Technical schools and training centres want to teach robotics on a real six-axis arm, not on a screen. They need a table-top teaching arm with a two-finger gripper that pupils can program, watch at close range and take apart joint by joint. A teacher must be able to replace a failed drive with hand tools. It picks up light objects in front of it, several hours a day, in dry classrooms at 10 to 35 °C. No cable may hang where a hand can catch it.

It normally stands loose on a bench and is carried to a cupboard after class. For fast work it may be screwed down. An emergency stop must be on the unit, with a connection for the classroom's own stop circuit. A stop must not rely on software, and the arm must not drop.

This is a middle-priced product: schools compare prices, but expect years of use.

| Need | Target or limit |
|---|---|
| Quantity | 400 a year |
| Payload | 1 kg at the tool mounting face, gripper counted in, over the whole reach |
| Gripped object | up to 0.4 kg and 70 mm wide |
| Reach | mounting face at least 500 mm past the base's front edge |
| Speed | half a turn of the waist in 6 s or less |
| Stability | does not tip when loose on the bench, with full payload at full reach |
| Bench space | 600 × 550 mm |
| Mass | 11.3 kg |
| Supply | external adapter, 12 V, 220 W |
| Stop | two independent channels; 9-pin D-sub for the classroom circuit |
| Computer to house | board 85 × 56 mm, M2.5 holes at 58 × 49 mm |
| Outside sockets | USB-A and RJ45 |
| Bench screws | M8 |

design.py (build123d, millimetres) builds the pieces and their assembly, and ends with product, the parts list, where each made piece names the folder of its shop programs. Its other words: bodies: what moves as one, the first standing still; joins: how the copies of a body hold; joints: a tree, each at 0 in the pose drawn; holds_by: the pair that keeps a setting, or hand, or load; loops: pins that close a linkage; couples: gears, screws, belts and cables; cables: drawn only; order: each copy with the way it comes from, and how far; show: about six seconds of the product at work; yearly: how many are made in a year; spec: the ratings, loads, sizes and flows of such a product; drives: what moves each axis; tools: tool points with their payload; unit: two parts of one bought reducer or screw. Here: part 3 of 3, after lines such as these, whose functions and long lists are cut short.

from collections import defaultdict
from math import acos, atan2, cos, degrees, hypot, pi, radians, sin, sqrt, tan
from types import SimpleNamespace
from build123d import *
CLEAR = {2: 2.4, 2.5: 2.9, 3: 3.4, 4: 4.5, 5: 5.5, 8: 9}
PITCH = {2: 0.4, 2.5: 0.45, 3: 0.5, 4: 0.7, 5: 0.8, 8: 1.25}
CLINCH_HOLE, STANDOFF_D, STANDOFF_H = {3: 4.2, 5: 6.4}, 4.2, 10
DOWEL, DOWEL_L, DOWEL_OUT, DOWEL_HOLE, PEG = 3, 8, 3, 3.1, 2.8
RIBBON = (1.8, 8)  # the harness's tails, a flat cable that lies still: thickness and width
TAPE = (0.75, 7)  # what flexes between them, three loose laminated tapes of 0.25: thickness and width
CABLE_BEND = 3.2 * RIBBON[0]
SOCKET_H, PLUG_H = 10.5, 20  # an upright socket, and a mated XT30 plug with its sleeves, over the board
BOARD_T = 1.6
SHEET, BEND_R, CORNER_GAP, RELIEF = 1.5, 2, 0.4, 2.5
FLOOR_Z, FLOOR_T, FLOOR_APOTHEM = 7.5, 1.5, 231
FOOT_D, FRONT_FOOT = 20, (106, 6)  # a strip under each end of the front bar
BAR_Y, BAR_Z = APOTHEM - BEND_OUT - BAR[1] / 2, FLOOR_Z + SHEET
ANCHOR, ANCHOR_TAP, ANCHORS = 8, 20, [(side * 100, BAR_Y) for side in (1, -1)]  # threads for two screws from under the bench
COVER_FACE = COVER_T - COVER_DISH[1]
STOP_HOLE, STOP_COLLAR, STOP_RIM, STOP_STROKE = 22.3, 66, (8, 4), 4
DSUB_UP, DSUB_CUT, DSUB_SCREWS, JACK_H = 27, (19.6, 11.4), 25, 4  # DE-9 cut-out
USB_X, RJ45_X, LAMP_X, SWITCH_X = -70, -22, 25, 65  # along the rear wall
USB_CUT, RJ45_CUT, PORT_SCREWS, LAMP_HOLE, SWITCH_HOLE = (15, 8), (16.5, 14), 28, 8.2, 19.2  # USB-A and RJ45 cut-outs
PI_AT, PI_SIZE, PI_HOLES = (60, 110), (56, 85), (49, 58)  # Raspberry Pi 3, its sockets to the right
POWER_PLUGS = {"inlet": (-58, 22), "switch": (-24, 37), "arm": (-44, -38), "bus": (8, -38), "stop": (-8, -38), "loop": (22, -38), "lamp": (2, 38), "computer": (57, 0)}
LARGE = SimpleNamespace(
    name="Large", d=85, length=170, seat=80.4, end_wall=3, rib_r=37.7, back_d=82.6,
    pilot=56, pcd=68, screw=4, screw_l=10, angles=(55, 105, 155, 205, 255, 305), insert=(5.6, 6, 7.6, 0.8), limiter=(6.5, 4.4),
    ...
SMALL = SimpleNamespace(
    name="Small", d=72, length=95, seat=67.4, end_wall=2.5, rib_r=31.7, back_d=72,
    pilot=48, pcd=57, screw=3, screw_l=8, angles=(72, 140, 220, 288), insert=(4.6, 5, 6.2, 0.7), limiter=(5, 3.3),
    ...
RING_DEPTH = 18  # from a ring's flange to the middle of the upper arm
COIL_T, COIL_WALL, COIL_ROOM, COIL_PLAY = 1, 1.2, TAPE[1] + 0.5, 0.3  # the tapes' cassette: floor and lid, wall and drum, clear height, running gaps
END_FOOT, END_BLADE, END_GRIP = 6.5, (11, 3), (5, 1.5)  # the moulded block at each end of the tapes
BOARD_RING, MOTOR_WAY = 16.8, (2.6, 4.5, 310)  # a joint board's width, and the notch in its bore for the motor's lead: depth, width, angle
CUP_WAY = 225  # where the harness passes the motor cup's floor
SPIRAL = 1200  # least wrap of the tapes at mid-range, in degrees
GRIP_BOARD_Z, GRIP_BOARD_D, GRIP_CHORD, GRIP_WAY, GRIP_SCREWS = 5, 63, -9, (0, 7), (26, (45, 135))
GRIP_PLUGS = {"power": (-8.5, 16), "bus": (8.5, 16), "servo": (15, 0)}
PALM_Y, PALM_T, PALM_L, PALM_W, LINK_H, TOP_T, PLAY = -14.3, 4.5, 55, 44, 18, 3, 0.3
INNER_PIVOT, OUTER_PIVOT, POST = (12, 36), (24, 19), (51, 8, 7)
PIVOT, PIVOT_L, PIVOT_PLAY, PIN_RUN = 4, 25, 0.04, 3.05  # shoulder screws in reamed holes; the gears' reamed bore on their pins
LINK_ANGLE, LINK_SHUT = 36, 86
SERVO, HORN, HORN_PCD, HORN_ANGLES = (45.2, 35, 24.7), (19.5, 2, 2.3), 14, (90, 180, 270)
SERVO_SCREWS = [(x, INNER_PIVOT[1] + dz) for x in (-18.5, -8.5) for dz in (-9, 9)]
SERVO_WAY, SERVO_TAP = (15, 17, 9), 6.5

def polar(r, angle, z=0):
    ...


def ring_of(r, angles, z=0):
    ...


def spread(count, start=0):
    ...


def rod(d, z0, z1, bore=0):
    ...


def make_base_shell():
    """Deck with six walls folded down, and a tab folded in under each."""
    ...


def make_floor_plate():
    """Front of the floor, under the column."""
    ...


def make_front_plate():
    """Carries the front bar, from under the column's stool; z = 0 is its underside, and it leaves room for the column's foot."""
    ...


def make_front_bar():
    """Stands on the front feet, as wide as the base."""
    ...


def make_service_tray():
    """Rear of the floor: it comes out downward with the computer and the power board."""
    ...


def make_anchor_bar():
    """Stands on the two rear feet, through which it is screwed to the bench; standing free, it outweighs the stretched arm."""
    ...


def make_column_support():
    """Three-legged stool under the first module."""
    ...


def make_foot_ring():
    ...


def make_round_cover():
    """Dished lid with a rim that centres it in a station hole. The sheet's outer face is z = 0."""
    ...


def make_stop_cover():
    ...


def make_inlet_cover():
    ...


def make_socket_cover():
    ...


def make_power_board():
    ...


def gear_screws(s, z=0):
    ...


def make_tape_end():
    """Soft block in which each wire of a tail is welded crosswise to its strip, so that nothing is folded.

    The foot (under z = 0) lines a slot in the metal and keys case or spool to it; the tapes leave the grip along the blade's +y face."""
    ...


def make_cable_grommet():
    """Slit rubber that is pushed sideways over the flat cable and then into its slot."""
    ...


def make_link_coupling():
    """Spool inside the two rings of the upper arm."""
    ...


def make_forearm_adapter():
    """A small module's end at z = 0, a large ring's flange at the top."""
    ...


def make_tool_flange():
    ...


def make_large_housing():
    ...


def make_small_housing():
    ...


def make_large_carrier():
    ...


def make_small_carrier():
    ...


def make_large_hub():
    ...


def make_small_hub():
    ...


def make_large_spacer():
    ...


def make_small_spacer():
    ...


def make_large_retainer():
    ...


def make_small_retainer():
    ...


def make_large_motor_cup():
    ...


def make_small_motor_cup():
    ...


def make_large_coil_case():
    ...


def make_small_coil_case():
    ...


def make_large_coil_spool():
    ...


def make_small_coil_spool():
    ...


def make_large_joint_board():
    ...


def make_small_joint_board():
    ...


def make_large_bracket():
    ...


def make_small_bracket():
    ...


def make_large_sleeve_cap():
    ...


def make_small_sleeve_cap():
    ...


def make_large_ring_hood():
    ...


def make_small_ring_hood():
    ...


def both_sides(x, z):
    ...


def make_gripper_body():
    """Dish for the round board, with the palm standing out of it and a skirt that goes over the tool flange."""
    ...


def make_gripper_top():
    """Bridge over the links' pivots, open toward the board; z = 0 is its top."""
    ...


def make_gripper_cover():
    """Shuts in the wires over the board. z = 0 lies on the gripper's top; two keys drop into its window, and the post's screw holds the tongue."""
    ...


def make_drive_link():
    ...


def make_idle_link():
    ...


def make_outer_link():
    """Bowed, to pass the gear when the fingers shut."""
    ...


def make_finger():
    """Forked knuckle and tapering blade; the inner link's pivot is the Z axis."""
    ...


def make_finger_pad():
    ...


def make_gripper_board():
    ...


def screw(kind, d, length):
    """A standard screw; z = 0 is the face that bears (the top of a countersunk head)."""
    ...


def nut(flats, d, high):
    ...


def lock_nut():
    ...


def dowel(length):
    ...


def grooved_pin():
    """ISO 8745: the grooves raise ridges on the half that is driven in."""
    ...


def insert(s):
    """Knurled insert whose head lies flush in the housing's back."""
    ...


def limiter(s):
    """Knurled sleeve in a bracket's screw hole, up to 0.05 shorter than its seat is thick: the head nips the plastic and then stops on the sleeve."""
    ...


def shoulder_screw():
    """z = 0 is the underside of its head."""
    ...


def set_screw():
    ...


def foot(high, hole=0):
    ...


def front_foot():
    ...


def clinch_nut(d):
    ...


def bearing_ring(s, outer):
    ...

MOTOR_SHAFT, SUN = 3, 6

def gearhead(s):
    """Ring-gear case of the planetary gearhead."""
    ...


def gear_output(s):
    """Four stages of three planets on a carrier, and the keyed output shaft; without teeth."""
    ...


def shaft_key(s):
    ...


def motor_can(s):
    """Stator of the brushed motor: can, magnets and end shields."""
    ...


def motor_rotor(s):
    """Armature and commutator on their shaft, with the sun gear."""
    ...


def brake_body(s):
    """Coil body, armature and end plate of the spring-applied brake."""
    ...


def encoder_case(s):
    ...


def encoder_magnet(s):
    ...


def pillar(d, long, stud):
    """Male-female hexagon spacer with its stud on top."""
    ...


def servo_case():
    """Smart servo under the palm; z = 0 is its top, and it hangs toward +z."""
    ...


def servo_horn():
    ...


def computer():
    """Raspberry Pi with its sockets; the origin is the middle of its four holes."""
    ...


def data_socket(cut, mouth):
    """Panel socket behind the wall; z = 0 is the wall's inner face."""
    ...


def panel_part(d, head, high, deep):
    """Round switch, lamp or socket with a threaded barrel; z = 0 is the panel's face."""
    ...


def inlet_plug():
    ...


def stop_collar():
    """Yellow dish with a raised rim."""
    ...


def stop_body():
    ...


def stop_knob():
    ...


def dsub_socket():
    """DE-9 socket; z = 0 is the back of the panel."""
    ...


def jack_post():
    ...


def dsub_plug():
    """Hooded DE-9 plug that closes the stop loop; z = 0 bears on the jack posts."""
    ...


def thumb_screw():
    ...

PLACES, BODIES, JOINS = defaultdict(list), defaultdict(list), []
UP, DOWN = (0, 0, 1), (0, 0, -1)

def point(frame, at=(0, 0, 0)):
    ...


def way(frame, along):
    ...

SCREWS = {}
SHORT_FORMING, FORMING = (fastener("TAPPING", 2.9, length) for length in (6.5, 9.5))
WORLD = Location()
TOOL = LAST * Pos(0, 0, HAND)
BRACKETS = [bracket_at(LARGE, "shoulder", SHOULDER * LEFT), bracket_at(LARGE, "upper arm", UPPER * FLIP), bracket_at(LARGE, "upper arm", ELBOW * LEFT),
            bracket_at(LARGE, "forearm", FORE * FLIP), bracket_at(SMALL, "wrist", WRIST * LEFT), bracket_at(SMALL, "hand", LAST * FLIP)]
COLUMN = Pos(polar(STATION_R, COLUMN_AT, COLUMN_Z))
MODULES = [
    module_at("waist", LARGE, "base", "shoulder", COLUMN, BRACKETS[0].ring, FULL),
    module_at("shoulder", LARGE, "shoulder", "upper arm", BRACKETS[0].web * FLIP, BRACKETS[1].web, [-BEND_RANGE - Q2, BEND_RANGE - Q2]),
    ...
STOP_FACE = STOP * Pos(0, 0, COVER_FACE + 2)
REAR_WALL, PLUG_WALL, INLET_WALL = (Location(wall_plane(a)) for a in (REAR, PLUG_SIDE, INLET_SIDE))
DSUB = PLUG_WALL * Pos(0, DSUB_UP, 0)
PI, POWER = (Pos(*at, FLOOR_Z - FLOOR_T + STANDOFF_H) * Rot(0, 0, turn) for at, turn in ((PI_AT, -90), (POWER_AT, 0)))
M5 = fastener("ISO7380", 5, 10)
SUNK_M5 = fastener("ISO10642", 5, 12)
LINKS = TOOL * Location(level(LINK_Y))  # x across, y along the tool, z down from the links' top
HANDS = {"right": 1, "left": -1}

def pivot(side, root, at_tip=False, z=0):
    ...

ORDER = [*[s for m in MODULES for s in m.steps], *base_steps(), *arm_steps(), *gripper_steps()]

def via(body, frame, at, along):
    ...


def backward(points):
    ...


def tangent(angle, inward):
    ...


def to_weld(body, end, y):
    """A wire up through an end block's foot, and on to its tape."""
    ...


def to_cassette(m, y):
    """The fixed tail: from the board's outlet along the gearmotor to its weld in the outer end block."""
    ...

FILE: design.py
def tape(m, y, layer):
    """One of the clock spring's three tapes (layer -1, 0 or 1), from the wire y off the middle of one end block to that of the other: it stands on edge, and bends in its own plane only.

    It lies in 3.3 turns at mid-range (3.6 at axis 6), and can wind up or let go by 240 degrees or more, so it never pulls on its ends.
    The drum's radius is 14.6 in a large module and 11.2 in a small one: fifteen times the three tapes' thickness at least.
    """
    s, high, face, off = m.s, COIL_ROOM / 2, (END_BLADE[1] + TAPE[0]) / 2, layer * TAPE[0] / 3
    outer, inner = s.cup_way_r - face, s.drum_r + 2 * TAPE[0]
    hub_x = (m.frame.inverse() * m.hub_frame * Pos(1, 0, 0)).position
    slot, middle = degrees(atan2(hub_x.Y, hub_x.X)) + 180, sum(m.limits) / 2
    wrap = SPIRAL + (slot + middle - CUP_WAY - SPIRAL) % 360 - middle
    first, last = CUP_WAY + 45, CUP_WAY + wrap - 75
    count, bulge = round((last - first) / 45), 6 * ((s.tape + END_GRIP[0]) / radians(wrap) - (outer + inner) / 2)  # wound up, the turns crowd toward the drum
    points = [via(m.on, m.outer_end, (x, face - off, high), (1, 0, 0)) for x in (-y, END_GRIP[0] / 2)]
    for k in range(count + 1):
        t = k / count
        angle, radius, inward = first + (last - first) * t, outer + (inner - outer + bulge * (1 - t)) * t, (outer - inner - bulge * (1 - 2 * t)) / radians(last - first)
        points.append(via(m.on if k < count / 2 else m.moves, m.frame, polar(radius + off, angle, s.lid - high), tangent(angle, inward=inward / radius)))
    return {"d": TAPE[0] / 3, "finish": "brown plastic", "through": [*points, *[via(m.moves, m.inner_end, (x, face + off, high), (1, 0, 0)) for x in (-END_GRIP[0] / 2, -y)]]}


def from_cassette(m, y):
    """The turning tail: from its weld in the inner end block through the grommets and out of the hub."""
    return backward(to_weld(m.moves, m.inner_end, y)) + [via(m.moves, m.hub_frame, (-m.s.way_r, y, m.s.length), UP)]


def through_bracket(b, y):
    """From under the hood up the bracket's hollow back, to the notch that leads under the cap."""
    s = b.s
    x, rho, r = s.back
    r -= s.wall + 3
    points = [((s.hood[2] - 8, y, s.floor_z + 8), (1, 0, 0))]
    for angle in (26, 8) if s is LARGE else (24, 8):
        points.append(((x + r * cos(radians(angle)), y, -rho - r * sin(radians(angle))), (sin(radians(angle)), 0, cos(radians(angle)))))
    return [via(b.body, b.frame, at, along) for at, along in points]


def hub_to_hood(b, y):
    return [via(b.body, b.ring, (0, y, 11), (1, 0, 0))]


def hub_to_cap(b, y):
    return [via(b.body, b.web, (0, y, 9), (1, 0, 0))]


def inlet_of(m, y):
    """On to the two inlet sockets, which stand side by side in the housing's open back."""
    r, angle = m.s.plugs["bus in"]
    return [via(m.on, m.frame, (r * cos(radians(angle)), -y, m.s.board - high), UP) for high in (PLUG_H, SOCKET_H)]


def over_inlet(m, y):
    return [via(m.on, m.frame, (m.s.inlet_r + CABLE_BEND - 1, -y, m.s.board - PLUG_H - CABLE_BEND - 0.3), (-1, 0, 0))] + inlet_of(m, y)


def gripper_tail(plug, off):
    """The last harness parts where it passes the gripper's board, and each wire arches over to its plug."""
    start, end, top = Vector(*GRIP_WAY) + (off, 0, 0), Vector(*GRIP_PLUGS[plug]) + (off, 0, 0), GRIP_BOARD_Z + BOARD_T
    span, spring = end - start, top + PLUG_H - 3
    points = [(start, GRIP_BOARD_Z, UP), (start, spring, UP), (start + span / 2, spring + span.length / 2, span), (end, spring, DOWN), (end, top + SOCKET_H, DOWN)]
    return [via("tool", TOOL, (at.X, at.Y, z), along) for at, z, along in points]


def harness(k, y):
    """One power wire, y off the middle, in each tail of the finished lead from module k to the next board; the lead has an XT30 and a KK 254 plug at each end."""
    b, m = BRACKETS, MODULES
    if k == 0:
        onward = hub_to_hood(b[0], y) + through_bracket(b[0], y) + over_inlet(m[1], y)
    elif k == 1:
        rings = [via("upper arm", b[1].ring, (24, y, 12), (-1, 0, 0)), via("upper arm", b[1].ring, (0, y, -RING_DEPTH), DOWN), via("upper arm", b[2].ring, (24, y, 12), (1, 0, 0))]
        onward = hub_to_cap(b[1], y) + backward(through_bracket(b[1], y)) + rings + through_bracket(b[2], y) + over_inlet(m[2], y)
    elif k == 2:
        onward = hub_to_cap(b[3], y) + backward(through_bracket(b[3], y)) + [via("forearm", b[3].ring, (30, y, 12), (-1, 0, 0))] + inlet_of(m[3], y)
    elif k == 3:
        onward = hub_to_hood(b[4], y) + through_bracket(b[4], y) + inlet_of(m[4], y)
    elif k == 4:
        onward = hub_to_cap(b[5], y) + backward(through_bracket(b[5], y)) + over_inlet(m[5], y)
    else:
        onward = gripper_tail("power", y)
    return [{"d": RIBBON[0], "finish": "red rubber" if y < 0 else "black rubber", "through": points} for points in (to_cassette(m[k], y), from_cassette(m[k], y) + onward)]


def gripper_bus(d=1.1):
    """The thin wires of the last harness, beside its power pair, and their tape."""
    m, y = MODULES[-1], RIBBON[0] + d / 2
    return [tape(m, y, 0), *[{"d": d, "finish": "white rubber", "through": points} for points in (to_cassette(m, y), from_cassette(m, y) + gripper_tail("bus", y))]]


def module_leads(m):
    """The motor's lead through the notch to the board's front; encoder and brake to their sockets on its back."""
    s, top, notch = m.s, m.s.board + BOARD_T, MOTOR_WAY[2]
    gap, plug = polar((s.board_bore + MOTOR_WAY[0]) / 2, notch), polar(*s.plugs["motor"])
    span = plug - gap
    arch = [(gap, s.board, UP), (gap, top + PLUG_H, UP), (gap + span / 2, top + PLUG_H + span.length / 2, span), (plug, top + PLUG_H, DOWN), (plug, top + SOCKET_H, DOWN)]
    leads = [(2, "red rubber", [(polar(s.motor_d / 2, notch, s.motor_back + 1), polar(0.5, notch, 1)), *[(at + (0, 0, z), along) for at, z, along in arch]])]
    for name, finish, size, z in (("encoder", "grey rubber", s.encoder, s.tail - s.encoder[1] / 2), ("brake", "blue rubber", s.brake, s.motor_back - 7)):
        if size:
            (r, a), beside, bend = s.plugs[name], s.motor_d / 2 + 3, 5
            way_up = [(size[0] / 2, z, polar(1, a)), (beside - bend, z, polar(1, a)), (beside, z + bend, UP), (beside, s.board - 2.5 - bend, UP), (r - 4, s.board - 2.5, polar(1, a))]
            leads.append((1.2, finish, [(polar(far, a, high), along) for far, high, along in way_up]))
    return [{"d": d, "finish": finish, "through": [via(m.on, m.frame, at, along) for at, along in points]} for d, finish, points in leads]


def base_cable(d, finish, *points):
    return {"d": d, "finish": finish, "through": [via("base", frame, at, along) for frame, at, along in points]}


def power_plug(name, top=PLUG_H):
    return [(POWER, (*POWER_PLUGS[name], BOARD_T + high), DOWN) for high in (top, SOCKET_H)]


def lead(finish, frame, back, plug, *between, wires=2):
    """The wires of a part on the base, from its terminals to its plug on the power board."""
    x, y = POWER_PLUGS[plug]
    return [base_cable(1.6, finish, (frame, (back[0] + off, *back[1:]), DOWN), *[(WORLD, Vector(at) + Vector(0, 0, off), along) for at, along in between], (POWER, (x + off, y, BOARD_T + SOCKET_H), DOWN))
            for off in [2.5 * (k - (wires - 1) / 2) for k in range(wires)]]


def base_cables():
    """Each lead to the tray has a loop of slack, so that the tray can be lowered with all of them plugged in."""
    pi_end = PI_SIZE[1] - PI_HOLES[1] / 2 - 1.5
    feed = []
    for plug, socket, d, off in (("arm", "power in", 3.6, -4), ("bus", "bus in", 2.4, 4)):
        (x, y), (r, angle) = POWER_PLUGS[plug], LARGE.plugs[socket]
        feed.append(base_cable(d, "black rubber", *[(POWER, (x, y, BOARD_T + high), UP) for high in (SOCKET_H, PLUG_H)], (POWER, (x, y - 25, 48), (0.2, -1, 0)), (WORLD, (70 - 2 * off, -20, 25 + off), (0.4, -1, 0)),
                               (COLUMN, (42 + off, 42 - off, -50 + off), (-1, -1, 0)), *[(COLUMN, polar(r, angle, LARGE.board - high), UP) for high in (PLUG_H + 12, SOCKET_H)]))
    return [
        *feed,
        base_cable(5, "black rubber", (INLET_WALL, (0, 0, COVER_FACE + 34), UP), (WORLD, (-250, 175, 45), (0.1, 1, -0.8)), (WORLD, (-235, 280, 2.5), (0, 1, 0)),
                   (WORLD, (-293, 440, 2.5), (-0.8, 0.7, 0)), (WORLD, (-345, 470, 2.5), (-1, 0.4, 0))),
        base_cable(4, "red rubber", (INLET_WALL, (0, 0, COVER_FACE - 18), DOWN), (WORLD, (-150, 35, 66), (1, -0.4, 0)), (WORLD, (-105, 90, 76), (0, 1, 0)), *power_plug("inlet")),
        base_cable(4, "red rubber", (REAR_WALL, (SWITCH_X, 0, -32), DOWN), (WORLD, (-65, 120, 105), (0, -1, 0)), (WORLD, (-67, 95, 84), DOWN), (WORLD, (-69, 135, 63), (0, 1, 0)), *power_plug("switch")),
        *lead("green rubber", REAR_WALL, (LAMP_X, 0, -20), "lamp", ((-25, 130, 105), (0, -1, 0)), ((-32, 100, 80), DOWN), ((-42, 135, 58), (0, 1, 0))),
        *lead("yellow rubber", STOP_FACE, (0, 0, -44), "stop", ((-125, 30, 48), (0.6, -1, 0)), ((-60, 35, 52), (0.5, 1, 0)), wires=4),
        *lead("yellow rubber", DSUB, (0, 0, -9), "loop", ((-60, -60, 85), (1, 0.2, -0.2)), ((-20, 35, 66), (0, 1, -0.1)), wires=4),
        base_cable(3, "grey rubber", (PI, (-24.5, 0, 10), UP), (WORLD, (36, 130, 52), (-1, -0.2, 0)), *power_plug("computer", 12)),
        base_cable(4, "black rubber", (REAR_WALL, (USB_X, 0, -SHEET - 26), DOWN), (WORLD, (95, 130, 80), (1, -0.8, 0)), (WORLD, (140, 111, 74), (1, 0, -0.2)), (WORLD, (165, 111, 50), DOWN),
                   *[(PI, (-1, pi_end + out, 12), (0, -1, 0)) for out in (28, 0)]),
        base_cable(4, "blue rubber", (REAR_WALL, (RJ45_X, 0, -SHEET - 26), DOWN), (WORLD, (70, 100, 98), (1, -0.3, 0)), (WORLD, (140, 92, 80), (1, 0, -0.3)), (WORLD, (168, 92, 50), DOWN),
                   *[(PI, (18, pi_end + out, 8), (0, -1, 0)) for out in (28, 0)])]


def servo_wires():
    (x, y), top = GRIP_PLUGS["servo"], GRIP_BOARD_Z + BOARD_T + 7
    points = [(y, top, UP), (y - 5, top + 5, (0, -1, 0)), (PALM_Y - 2, SERVO_WAY[1] - 0.5, (0, -1, 0)), (PALM_Y - 7.5, INNER_PIVOT[1] - SERVO[2] / 2, UP)]
    return [{"d": 1.3, "finish": finish, "through": [via("tool", TOOL, (x + dx, v, w), along) for v, w, along in points]}
            for dx, finish in ((-2.2, "black rubber"), (0, "red rubber"), (2.2, "white rubber"))]


def copies(piece, shape):
    return [place * shape for place in PLACES[piece]]


if __name__ == "__main__":
    assembly = Compound(children=[
        *copies("Large bracket", make_large_bracket()),  # Large bracket
        *copies("Small bracket", make_small_bracket()),  # Small bracket
        *copies("Large carrier", make_large_carrier()),  # Large carrier
        *copies("Large hub", make_large_hub()),  # Large hub
        *copies("Large spacer", make_large_spacer()),  # Large spacer
        *copies("Large retainer", make_large_retainer()),  # Large retainer
        *copies("Large motor cup", make_large_motor_cup()),  # Large motor cup
        *copies("Large joint board", make_large_joint_board()),  # Large joint board
        *copies("Small joint board", make_small_joint_board()),  # Small joint board
        *copies("Large coil case", make_large_coil_case()),  # Large coil case
        *copies("Small coil case", make_small_coil_case()),  # Small coil case
        *copies("Large coil spool", make_large_coil_spool()),  # Large coil spool
        *copies("Small coil spool", make_small_coil_spool()),  # Small coil spool
        *copies("Tape end", make_tape_end()),  # Tape end
        *copies("Large housing", make_large_housing()),  # Large housing
        *copies("Small carrier", make_small_carrier()),  # Small carrier
        *copies("Small hub", make_small_hub()),  # Small hub
        *copies("Small spacer", make_small_spacer()),  # Small spacer
        *copies("Small retainer", make_small_retainer()),  # Small retainer
        *copies("Small motor cup", make_small_motor_cup()),  # Small motor cup
        *copies("Small housing", make_small_housing()),  # Small housing
        *copies("Floor plate", make_floor_plate()),  # Floor plate
        *copies("Front plate", make_front_plate()),  # Front plate
        *copies("Front bar", make_front_bar()),  # Front bar
        *copies("Service tray", make_service_tray()),  # Service tray
        *copies("Anchor bar", make_anchor_bar()),  # Anchor bar
        *copies("Cable grommet", make_cable_grommet()),  # Cable grommet
        *copies("Base shell", make_base_shell()),  # Base shell
        *copies("Column support", make_column_support()),  # Column support
        *copies("Stop cover", make_stop_cover()),  # Stop cover
        *copies("Round cover", make_round_cover()),  # Round cover
        *copies("Inlet cover", make_inlet_cover()),  # Inlet cover
        *copies("Socket cover", make_socket_cover()),  # Socket cover
        *copies("Power board", make_power_board()),  # Power board
        *copies("Foot ring", make_foot_ring()),  # Foot ring
        *copies("Link coupling", make_link_coupling()),  # Link coupling
        *copies("Forearm adapter", make_forearm_adapter()),  # Forearm adapter
        *copies("Large ring hood", make_large_ring_hood()),  # Large ring hood
        *copies("Small ring hood", make_small_ring_hood()),  # Small ring hood
        *copies("Large sleeve cap", make_large_sleeve_cap()),  # Large sleeve cap
        *copies("Small sleeve cap", make_small_sleeve_cap()),  # Small sleeve cap
        *copies("Tool flange", make_tool_flange()),  # Tool flange
        *copies("Gripper top", make_gripper_top()),  # Gripper top
        *copies("Gripper cover", make_gripper_cover()),  # Gripper cover
        *copies("Outer link", make_outer_link()),  # Outer link
        *copies("Finger", make_finger()),  # Finger
        *copies("Finger pad", make_finger_pad()),  # Finger pad
        *copies("Gripper body", make_gripper_body()),  # Gripper body
        *copies("Gripper board", make_gripper_board()),  # Gripper board
        *copies("Drive link", make_drive_link()),  # Drive link
        *copies("Idle link", make_idle_link()),  # Idle link
        *copies("Large bearing outer ring", bearing_ring(LARGE, outer=True)),  # Large bearing outer ring
        *copies("Large bearing inner ring", bearing_ring(LARGE, outer=False)),  # Large bearing inner ring

        *copies("Grooved pin", grooved_pin()),  # Grooved pin
        *copies("Large motor stator", motor_can(LARGE)),  # Large motor stator
        *copies("Large motor rotor", motor_rotor(LARGE)),  # Large motor rotor
        *copies("Large gearhead output", gear_output(LARGE)),  # Large gearhead output
        *copies("Large gearhead", gearhead(LARGE)),  # Large gearhead
        *copies("Large encoder", encoder_case(LARGE)),  # Large encoder
        *copies("Large encoder magnet", encoder_magnet(LARGE)),  # Large encoder magnet
        *copies("Brake", brake_body(LARGE)),  # Brake
        *copies("Brake disc", rod(21, LARGE.tail + 2, LARGE.tail + 4, MOTOR_SHAFT)),  # Brake disc
        *copies("Large key", shaft_key(LARGE)),  # Large key
        *copies("Large pillar", pillar(3, LARGE.pillar, LARGE.cup_floor)),  # Large pillar
        *copies("Insert M4", insert(LARGE)),  # Insert M4
        *copies("Limiter M4", limiter(LARGE)),  # Limiter M4
        *copies("Small bearing outer ring", bearing_ring(SMALL, outer=True)),  # Small bearing outer ring
        *copies("Small bearing inner ring", bearing_ring(SMALL, outer=False)),  # Small bearing inner ring
        *copies("Small motor stator", motor_can(SMALL)),  # Small motor stator
        *copies("Small motor rotor", motor_rotor(SMALL)),  # Small motor rotor
        *copies("Small gearhead output", gear_output(SMALL)),  # Small gearhead output
        *copies("Small gearhead", gearhead(SMALL)),  # Small gearhead
        *copies("Small encoder", encoder_case(SMALL)),  # Small encoder
        *copies("Small encoder magnet", encoder_magnet(SMALL)),  # Small encoder magnet
        *copies("Small key", shaft_key(SMALL)),  # Small key
        *copies("Small pillar", pillar(3, SMALL.pillar, SMALL.cup_floor)),  # Small pillar
        *copies("Insert M3", insert(SMALL)),  # Insert M3
        *copies("Limiter M3", limiter(SMALL)),  # Limiter M3
        *copies("Clinch nut M5", clinch_nut(5)),  # Clinch nut M5
        *copies("Standoff M2.5", rod(STANDOFF_D, 0, STANDOFF_H, 2.5)),  # Standoff M2.5
        *copies("Standoff M3", rod(STANDOFF_D, 0, STANDOFF_H, 3)),  # Standoff M3
        *copies("Foot", foot(FLOOR_Z - FLOOR_T)),  # Foot
        *copies("Front foot", front_foot()),  # Front foot
        *copies("Anchor foot", foot(BAR_Z, CLEAR[ANCHOR])),  # Anchor foot
        *copies("Set screw", set_screw()),  # Set screw
        *copies("Clinch nut M3", clinch_nut(3)),  # Clinch nut M3
        *copies("USB socket", data_socket(USB_CUT, (12.5, 5.1))),  # USB socket
        *copies("Network socket", data_socket(RJ45_CUT, (11.9, 8.5))),  # Network socket
        *copies("Stop collar", stop_collar()),  # Stop collar
        *copies("Stop button", stop_body()),  # Stop button
        *copies("Stop knob", stop_knob()),  # Stop knob
        *copies("Stop nut", nut(27, 22, 4)),  # Stop nut
        *copies("Inlet socket", panel_part(19, 22, 9, 18)),  # Inlet socket
        *copies("Inlet nut", nut(22, 19, 3)),  # Inlet nut
        *copies("Power switch", panel_part(19, 22, 3, 32)),  # Power switch
        *copies("Switch nut", nut(22, 19, 3)),  # Switch nut
        *copies("Power lamp", panel_part(8, 10, 2.5, 20)),  # Power lamp
        *copies("Lamp nut", nut(11, 8, 2.5)),  # Lamp nut
        *copies("Loop socket", dsub_socket()),  # Loop socket
        *copies("Jack post", jack_post()),  # Jack post
        *copies("Computer", computer()),  # Computer
        *copies("Loop plug", dsub_plug()),  # Loop plug
        *copies("Thumb screw", thumb_screw()),  # Thumb screw
        *copies("Inlet plug", inlet_plug()),  # Inlet plug
        *copies("Pivot pin", dowel(24)),  # Pivot pin
        *copies("Pivot screw", shoulder_screw()),  # Pivot screw
        *copies("Lock nut", lock_nut()),  # Lock nut
        *copies("Gripper servo", servo_case()),  # Gripper servo
        *copies("Servo horn", servo_horn()),  # Servo horn
        *copies("Button screw M2.5x6", screw("ISO7380", 2.5, 6)),  # Button screw M2.5x6
        *copies("Button screw M2.5x8", screw("ISO7380", 2.5, 8)),  # Button screw M2.5x8
        *copies("Button screw M3x10", screw("ISO7380", 3, 10)),  # Button screw M3x10
        *copies("Button screw M3x8", screw("ISO7380", 3, 8)),  # Button screw M3x8
        *copies("Button screw M4x10", screw("ISO7380", 4, 10)),  # Button screw M4x10
        *copies("Button screw M5x10", screw("ISO7380", 5, 10)),  # Button screw M5x10
        *copies("Cap screw M2.5x10", screw("ISO4762", 2.5, 10)),  # Cap screw M2.5x10
        *copies("Cap screw M2.5x8", screw("ISO4762", 2.5, 8)),  # Cap screw M2.5x8
        *copies("Cap screw M2x16", screw("ISO4762", 2, 16)),  # Cap screw M2x16
        *copies("Cap screw M3x16", screw("ISO4762", 3, 16)),  # Cap screw M3x16
        *copies("Cap screw M3x8", screw("ISO4762", 3, 8)),  # Cap screw M3x8
        *copies("Countersunk screw M2.5x8", screw("ISO10642", 2.5, 8)),  # Countersunk screw M2.5x8
        *copies("Countersunk screw M3x8", screw("ISO10642", 3, 8)),  # Countersunk screw M3x8
        *copies("Countersunk screw M4x10", screw("ISO10642", 4, 10)),  # Countersunk screw M4x10
        *copies("Countersunk screw M5x12", screw("ISO10642", 5, 12)),  # Countersunk screw M5x12
        *copies("Forming screw 2.9x6.5", screw("TAPPING", 2.9, 6.5)),  # Forming screw 2.9x6.5
        *copies("Forming screw 2.9x9.5", screw("TAPPING", 2.9, 9.5)),  # Forming screw 2.9x9.5
    ])


# ======================================================================== The product
def made(name, material, finish):
    return {name: {"folder": name.lower().replace(" ", "_"), "material": material, "finish": finish}}


def thread(male, d, pitch, start, end):
    return {"male": male, "d": d, "pitch": pitch, "from": list(start), "to": list(end)}


def tapped(d, spots, z0, z1):
    return [thread(False, d, PITCH[d], (*tuple(at)[:2], z0), (*tuple(at)[:2], z1)) for at in spots]


def bought(name, finish, material, grams, threads=()):
    return {"bought": name, "finish": finish, "material": material, "grams": grams, **({"threads": list(threads)} if threads else {})}


def panel_pair(piece, nut_piece, name, finish, d, pitch, grams, nut_h, more=()):
    return {piece: bought(name, finish, "brass", grams, [thread(True, d, pitch, (0, 0, 0), (0, 0, -10)), *more]),
            nut_piece: bought(f"panel nut M{d}x{pitch}", "nickel", "brass", round(d / 7, 1), [thread(False, d, pitch, (0, 0, 0), (0, 0, nut_h))])}


WHITE, BLACK, CREAM, ALU = "#e6e4dc plastic", "#1b1b1d plastic", "#efe8cc plastic", "aluminium 6061-T6"
GEARMOTORS = {"Large": "DC motor 12 V 30 W, brushed, with four-stage planetary gearbox 730:1, 42 x 68, 18 N m rated and 25 N m peak, spring-applied brake and two-channel encoder",
              "Small": "DC motor 12 V 8 W, brushed, with four-stage planetary gearbox 516:1, 26 x 45, 3 N m rated and 4.5 N m peak, and two-channel encoder"}
GRAMS = {"Large": dict(gearhead=260, output=300, stator=100, rotor=55, outer=19, inner=13, pillar=6, key=3, insert=0.7, limiter=0.6), "Small": dict(gearhead=62, output=60, stator=30, rotor=15, outer=14, inner=10, pillar=2.8, key=0.5, insert=0.45, limiter=0.3)}


def spacer_piece(d, long, stud, grams):
    return bought(f"hexagon spacer M{d}x{long}, male-female", "aluminium", "aluminium", grams, [thread(True, d, PITCH[d], (0, 0, long), (0, 0, long + stud)), *tapped(d, [(0, 0)], 0, 7)])


def module_pieces(s):
    big, unit, grams = s.name, GEARMOTORS[s.name], GRAMS[s.name]
    bearing = f"sealed ball bearing {s.bearing_name}-2RS C3 " + "x".join(map(str, s.bearing))
    return {
        **made(f"{big} bracket", "PPS-GF40", WHITE),
        **made(f"{big} sleeve cap", "ABS", BLACK), **made(f"{big} ring hood", "ABS", BLACK), **made(f"{big} housing", "PA6-GF30", "#232325 plastic"),
        **made(f"{big} carrier", ALU, "aluminium"), **made(f"{big} hub", "aluminium 7075-T6", "aluminium"), **made(f"{big} motor cup", ALU, "aluminium"),
        **made(f"{big} spacer", ALU, "aluminium"), **made(f"{big} retainer", "stainless steel 304", "stainless steel"),
        **made(f"{big} coil case", "acetal (POM)", "white plastic"), **made(f"{big} coil spool", "PA6", "white plastic"), **made(f"{big} joint board", "FR4", "green"),
        f"{big} bearing outer ring": bought(bearing, "steel", "bearing steel 100Cr6", grams["outer"]),
        f"{big} bearing inner ring": bought(bearing, "steel", "bearing steel 100Cr6", grams["inner"]),
        f"{big} gearhead": bought(unit, "blackened steel", "steel", grams["gearhead"], tapped(s.gear_screw[0], gear_screws(s), s.gear_face, s.gear_face - s.gear_tap)),
        f"{big} gearhead output": bought(unit, "steel", "steel", grams["output"]),
        f"{big} motor stator": bought(unit, "zinc steel", "steel", grams["stator"]),
        f"{big} motor rotor": bought(unit, "copper", "steel", grams["rotor"]),
        f"{big} encoder": bought(unit, "black plastic", "PA6", 2),
        f"{big} encoder magnet": bought(unit, "dark grey plastic", "ferrite", 1),
        f"{big} key": bought(f"parallel key DIN 6885 A {s.key[0]}x{s.key[0]}x{s.key[1]}", "steel", "steel C45", grams["key"]),
        f"{big} pillar": spacer_piece(3, s.pillar, s.cup_floor, grams["pillar"]),
        f"Insert M{s.screw}": bought(f"flanged heat-set insert M{s.screw}x{s.insert[1]}, knurled", "brass", "brass", grams["insert"], tapped(s.screw, [(0, 0)], 0, s.insert[1])),
        f"Limiter M{s.screw}": bought(f"compression limiter for M{s.screw}, {s.limiter[0]}x{s.flange}, length +0/-0.05, knurled", "brass", "brass", grams["limiter"])}


STOP_NAME, SERVO_NAME = "emergency stop button 22 mm, latching, 2 NC contacts 3 A", "smart servo 12 V, 1 N m rated, 2.9 N m stall, limited to 1.5 N m and 1.4 A, TTL bus, 45.2 x 24.7 x 35"
PIECES = {
    **module_pieces(LARGE), **module_pieces(SMALL),
    "Brake": bought(GEARMOTORS["Large"], "blackened steel", "steel", 42), "Brake disc": bought(GEARMOTORS["Large"], "brown plastic", "bakelite", 3),
    **made("Base shell", "aluminium 5052-H32", "#262626 paint"), **made("Floor plate", "aluminium 5052-H32", "#262626 paint"), **made("Service tray", "aluminium 5052-H32", "#262626 paint"),
    **made("Front plate", "aluminium 5052-H32", "#262626 paint"), **made("Front bar", ALU, "black anodised aluminium"),
    **made("Anchor bar", "mild steel S235", "zinc steel"), **made("Column support", "aluminium 5052-H32", "aluminium"),
    **made("Cable grommet", "rubber EPDM", "black rubber"), **made("Tape end", "TPE", "black rubber"),
    **made("Foot ring", ALU, "polished aluminium"), **made("Round cover", "ABS", BLACK), **made("Stop cover", "ABS", BLACK), **made("Inlet cover", "ABS", BLACK), **made("Socket cover", "ABS", BLACK),
    **made("Link coupling", ALU, "aluminium"), **made("Forearm adapter", ALU, "black anodised aluminium"), **made("Tool flange", ALU, "black anodised aluminium"),
    **made("Power board", "FR4", "green"), **made("Gripper board", "FR4", "green"),
    **{k: v for name in ("Gripper body", "Gripper top", "Gripper cover", "Drive link", "Idle link", "Outer link", "Finger") for k, v in made(name, "PA12", CREAM).items()},
    **made("Finger pad", "rubber NBR", "black rubber"),
    "Gripper servo": bought(SERVO_NAME, "black plastic", "PA6", 52, tapped(2.5, SERVO_SCREWS, 0, SERVO_TAP)),
    "Servo horn": bought(SERVO_NAME, "black plastic", "PA6", 3, tapped(2, ring_of(HORN_PCD / 2, spread(4)), -HORN[1], HORN[2])),
    "Computer": bought("Raspberry Pi 3 computer with memory card, 5 V 2.5 A", "#1f7a3a plastic", "FR4", 45),
    "Stop button": bought(STOP_NAME, "black plastic", "PA6", 30, [thread(True, 22, 1, (0, 0, 0), (0, 0, -16))]), "Stop knob": bought(STOP_NAME, "#d8322c plastic", "PA6", 5),
    "Stop nut": bought("panel nut M22x1", "black plastic", "PA6", 2, [thread(False, 22, 1, (0, 0, 0), (0, 0, 4))]),
    "Stop collar": bought("yellow collar for a 22 mm stop button", "#e8c414 plastic", "ABS", 6),
    **panel_pair("Inlet socket", "Inlet nut", "GX20 panel socket, 2 poles, 12 V 20 A", "nickel", 19, 1, 20, 3, [thread(True, 19, 1, (0, 0, 9), (0, 0, 2))]),
    "Inlet plug": bought("GX20 plug on the lead of the 12 V 220 W adapter", "black plastic", "brass", 28, [thread(False, 19, 1, (0, 0, 3), (0, 0, 9))]),
    **panel_pair("Power switch", "Switch nut", "latching push switch 19 mm, 12 V 20 A", "stainless steel", 19, 1, 20, 3),
    **panel_pair("Power lamp", "Lamp nut", "LED panel lamp 8 mm, green, 12 V 15 mA", "green plastic", 8, 0.75, 4, 2.5),
    "USB socket": bought("USB-A panel socket", "black plastic", "PVC", 14, tapped(3, both_sides(PORT_SCREWS / 2, 0), 0, -7)),
    "Network socket": bought("RJ45 panel socket", "black plastic", "PVC", 18, tapped(3, both_sides(PORT_SCREWS / 2, 0), 0, -7)),
    "Loop socket": bought("DE-9 panel socket", "nickel", "steel", 7, tapped(3, both_sides(DSUB_SCREWS / 2, 0), 0, -3.5)),
    "Jack post": bought("D-sub jack post M3", "nickel", "brass", 1, [thread(True, 3, 0.5, (0, 0, 0), (0, 0, -6)), *tapped(3, [(0, 0)], JACK_H, 0.5)]),
    "Loop plug": bought("DE-9 plug with hood, both stop loops bridged", "black plastic", "ABS", 18),
    "Thumb screw": bought("D-sub thumb screw M3", "blackened steel", "steel", 3, [thread(True, 3, 0.5, (0, 0, 2), (0, 0, -3))]),
    "Grooved pin": bought(f"grooved pin ISO 8745 {DOWEL}x{DOWEL_L}", "steel", "steel", 0.45),
    "Pivot pin": {"bought": "ISO2338 3x24"}, "Lock nut": {"bought": "ISO10511 M3"}, **{f"Clinch nut M{d}": {"bought": f"CLINCH M{d}"} for d in CLINCH_HOLE},
    **{f"Standoff M{d}": {"bought": f"STANDOFF M{d}x{STANDOFF_H}"} for d in (2.5, 3)},
    "Foot": {"bought": f"FOOT {FOOT_D}x{FLOOR_Z - FLOOR_T:g}"}, "Set screw": {"bought": "ISO4026 M4x4", "finish": "stainless steel"},
    "Front foot": bought(f"self-adhesive rubber strip {FRONT_FOOT[1]}x{FLOOR_Z - FLOOR_T:g}, {FRONT_FOOT[0]} long", "black rubber", "rubber", 4.6),
    "Anchor foot": bought(f"self-adhesive rubber foot {FOOT_D}x{BAR_Z:g} with a hole for M{ANCHOR}", "black rubber", "rubber", 2.2),
    "Pivot screw": bought(f"shoulder screw {PIVOT} f9 x {PIVOT_L}, M3, low head", "stainless steel", "stainless steel", 3.1, [thread(True, 3, 0.5, (0, 0, -PIVOT_L), (0, 0, -PIVOT_L - 5))]),
    **{name: {"bought": f"{kind} {'' if kind == 'TAPPING' else 'M'}{d}x{length}", **({"finish": "blackened steel"} if kind in ("TAPPING", "ISO10642") else {})} for name, (kind, d, length) in SCREWS.items()}}


def hinge(name, on, moves, frame, at=(0, 0, 0), along=UP, **more):
    return {"name": name, "type": "hinge", "on": on, "moves": moves, "at": point(frame, at), "axis": way(frame, along), **more}


def finger_joints(hand, side):
    mid, along = LINK_H / 2, (0, 0, side)
    travel = {"range": [-LINK_ANGLE, LINK_SHUT - LINK_ANGLE]} if side > 0 else {}
    return [hinge("gripper" if side > 0 else "idle link", "tool", f"{hand} inner link", LINKS, pivot(side, INNER_PIVOT, z=mid), UP, **travel),
            hinge(f"{hand} outer link", "tool", f"{hand} outer link", LINKS, pivot(side, OUTER_PIVOT, z=mid), along),
            hinge(f"{hand} knuckle", f"{hand} inner link", f"{hand} finger", LINKS, pivot(side, INNER_PIVOT, True, mid), along)]


def pose(waist, shoulder, elbow, roll, bend, tool, grip, seconds):
    return {"move": {"waist": waist, "shoulder": shoulder, "elbow": elbow, "forearm roll": roll, "wrist bend": bend, "tool roll": tool, "gripper": grip}, "seconds": seconds}


product = {
    "name": "E.DO six-axis teaching robot",
    "yearly": 400,
    "pieces": PIECES,
    "bodies": {"base": BODIES["base"], **BODIES},
    "joins": JOINS,
    "joints": [
        *[hinge(m.joint, m.on, m.moves, m.frame, (0, 0, (m.s.rear + m.s.front) / 2), range=m.limits) for m in MODULES],
        *[hinge(m.rotor_body, m.on, m.rotor_body, m.frame, (0, 0, m.s.motor_back + m.s.motor_l / 2)) for m in MODULES],
        *[joint for hand, side in HANDS.items() for joint in finger_joints(hand, side)],
        {"name": "stop button", "type": "slide", "on": "base", "moves": "stop knob", "at": point(STOP_FACE), "axis": [0, 0, -1], "range": [0, STOP_STROKE], "holds_by": ["Stop knob-1", "Stop button-1"]}],
    "loops": [{"between": [f"{hand} outer link", f"{hand} finger"], "at": point(LINKS, pivot(side, OUTER_PIVOT, True, LINK_H / 2)), "axis": way(LINKS, UP)} for hand, side in HANDS.items()],
    "couples": [*[{"follows": m.rotor_body, "drive": m.joint, "ratio": m.s.ratio, "between": [m.rotor, m.output], "unit": True} for m in MODULES],
                {"follows": "idle link", "drive": "gripper", "ratio": -1, "between": ["Idle link-1", "Drive link-1"]}],
    # Axes 4 to 6 have no brake: after a stop their boards short the motors, so that a loaded wrist can only creep down.
    # Zero is set at power-up by the slits (axes 2, 3, 5) and the lines at the back (axes 1, 4, 6); each board keeps its last angle in flash, which tells a roll axis the way back to its line.
    "drives": [*[{"joint": m.joint, "by": [m.stator, m.rotor], "rated": m.s.rated, "peak": m.s.peak, "speed": m.s.speed, "brake": bool(m.s.brake)} for m in MODULES],
               {"joint": "gripper", "by": ["Gripper servo-1", "Servo horn-1"], "rated": 1, "peak": 1.5, "speed": 90}],
    # The payload is rated at the flange and counts the gripper in; out between the pads the wrist's rated torque allows 0.5 kg.
    # Standing free it holds that load at full reach; to work there at full speed it is screwed to the bench by the anchor bar.
    "tools": [{"on": "Tool flange-1", "at": point(TOOL), "payload_kg": 1}],
    # Rails, all from the power board
    #   12 V 18 A    external adapter > inlet socket > 20 A fuse > power switch, on XT60 plugs, 30 A; 15.6 A with every load at its peak
    #   12 V arm     15 A fuse > two relays in series, 16 A each; 13 A with every drive at its peak. Each coil runs through its own contact of the stop button and its own bridge in the DE-9 plug.
    #                The first relay charges the arm through a resistor before the second closes. The board's controller reads both coils and both contacts, and closes them again only on a reset
    #   12 V brakes  1.5 A resettable fuse > two small relays in series, their coils beside those of the arm's relays; 0.9 A. It has a wire of its own and meets the arm rail nowhere,
    #                so a motor that the falling arm drives cannot keep it up: either channel of a stop sets all three brakes, puts all bridges to sleep and shorts the wrist motors, without software
    #   12 V logic   1.1 A resettable fuse, 0.35 A; it stays on after a stop, so the joints keep counting. A regulator on each board makes 3.3 V
    #   12 V panel   0.35 A resettable fuse > stop button, DE-9 loops, relay coils, lamp
    #   5 V 3 A      2 A resettable fuse > step-down converter > computer and the board's controller; it stays on after a stop
    # Loads
    #   harness      a flat FEP cable of six wires: arm and ground, 1 mm2 (1.8 across), on XT30 plugs, 15 A; logic, CAN high, CAN low and brake rail, 0.25 mm2 (1.1 across), on KK 254 plugs.
    #                In each cassette three tapes of rolled copper in polyimide: arm and ground, 6 x 0.16 each, and one of four strips 1.1 x 0.16.
    #                Power board > axis 1 > ... > axis 6 > gripper board, 120 ohm at both ends; the brake rail ends at axis 6
    #   motors       axes 1-3, 3 A peak, and 4-6, 0.85 A peak: the H-bridge of their joint board, which limits them to that and reports current and faults; red lead
    #   brakes       axes 1-3, 12 V 0.3 A to release, from the brake rail through a 0.5 A resettable fuse: the switch of their joint board, which a fault of the bridge opens; blue lead
    #   encoders     3.3 V, two channels to the joint board's controller, grey lead
    #   servo        12 V 1.4 A peak through a 1.5 A resettable fuse, and one data wire, from the gripper board
    #   computer     5 V 2.5 A and the serial line: a grey lead of six crimped wires, 0.34 mm2, from a JST XH plug to a 2 x 20 housing on its header; 5 V on pins 2 and 4, ground on 6 and 9, TXD on 8, RXD on 10
    #   stop button and loop plug: four yellow wires each to the power board; lamp: green lead; USB and network sockets: leads to the computer
    "cables": [*base_cables(), *[wire for k in range(len(MODULES)) for side in (-1, 1) for wire in harness(k, side * RIBBON[0] / 2)],
               *[tape(m, side * RIBBON[0] / 2, side) for m in MODULES for side in (-1, 1)],
               *[wire for m in MODULES for wire in module_leads(m)], *gripper_bus(), *servo_wires()],
    "order": ORDER,
    "show": [pose(45, 80, 5, 0, -9, 30, -LINK_ANGLE, 1.4), pose(45, 80, 5, 0, -9, 30, 35, 0.8), pose(0, 25, -20, 50, -50, -20, 35, 1.2),
             pose(-45, 80, 5, 0, -9, -70, 35, 1.2), pose(-45, 80, 5, 0, -9, -70, -LINK_ANGLE, 0.8), pose(0, 0, 0, 0, 0, 0, 0, 1.4)],
    "spec": {"grams": 11300, "volts": 12, "watts": 220,
             "mates": [["Anchor bar-1", f"M{ANCHOR}"]],
             "loads": [{"on": "Tool flange-1", "newtons": 10, "way": [0, 0, -1], "at": point(TOOL)}]},
}
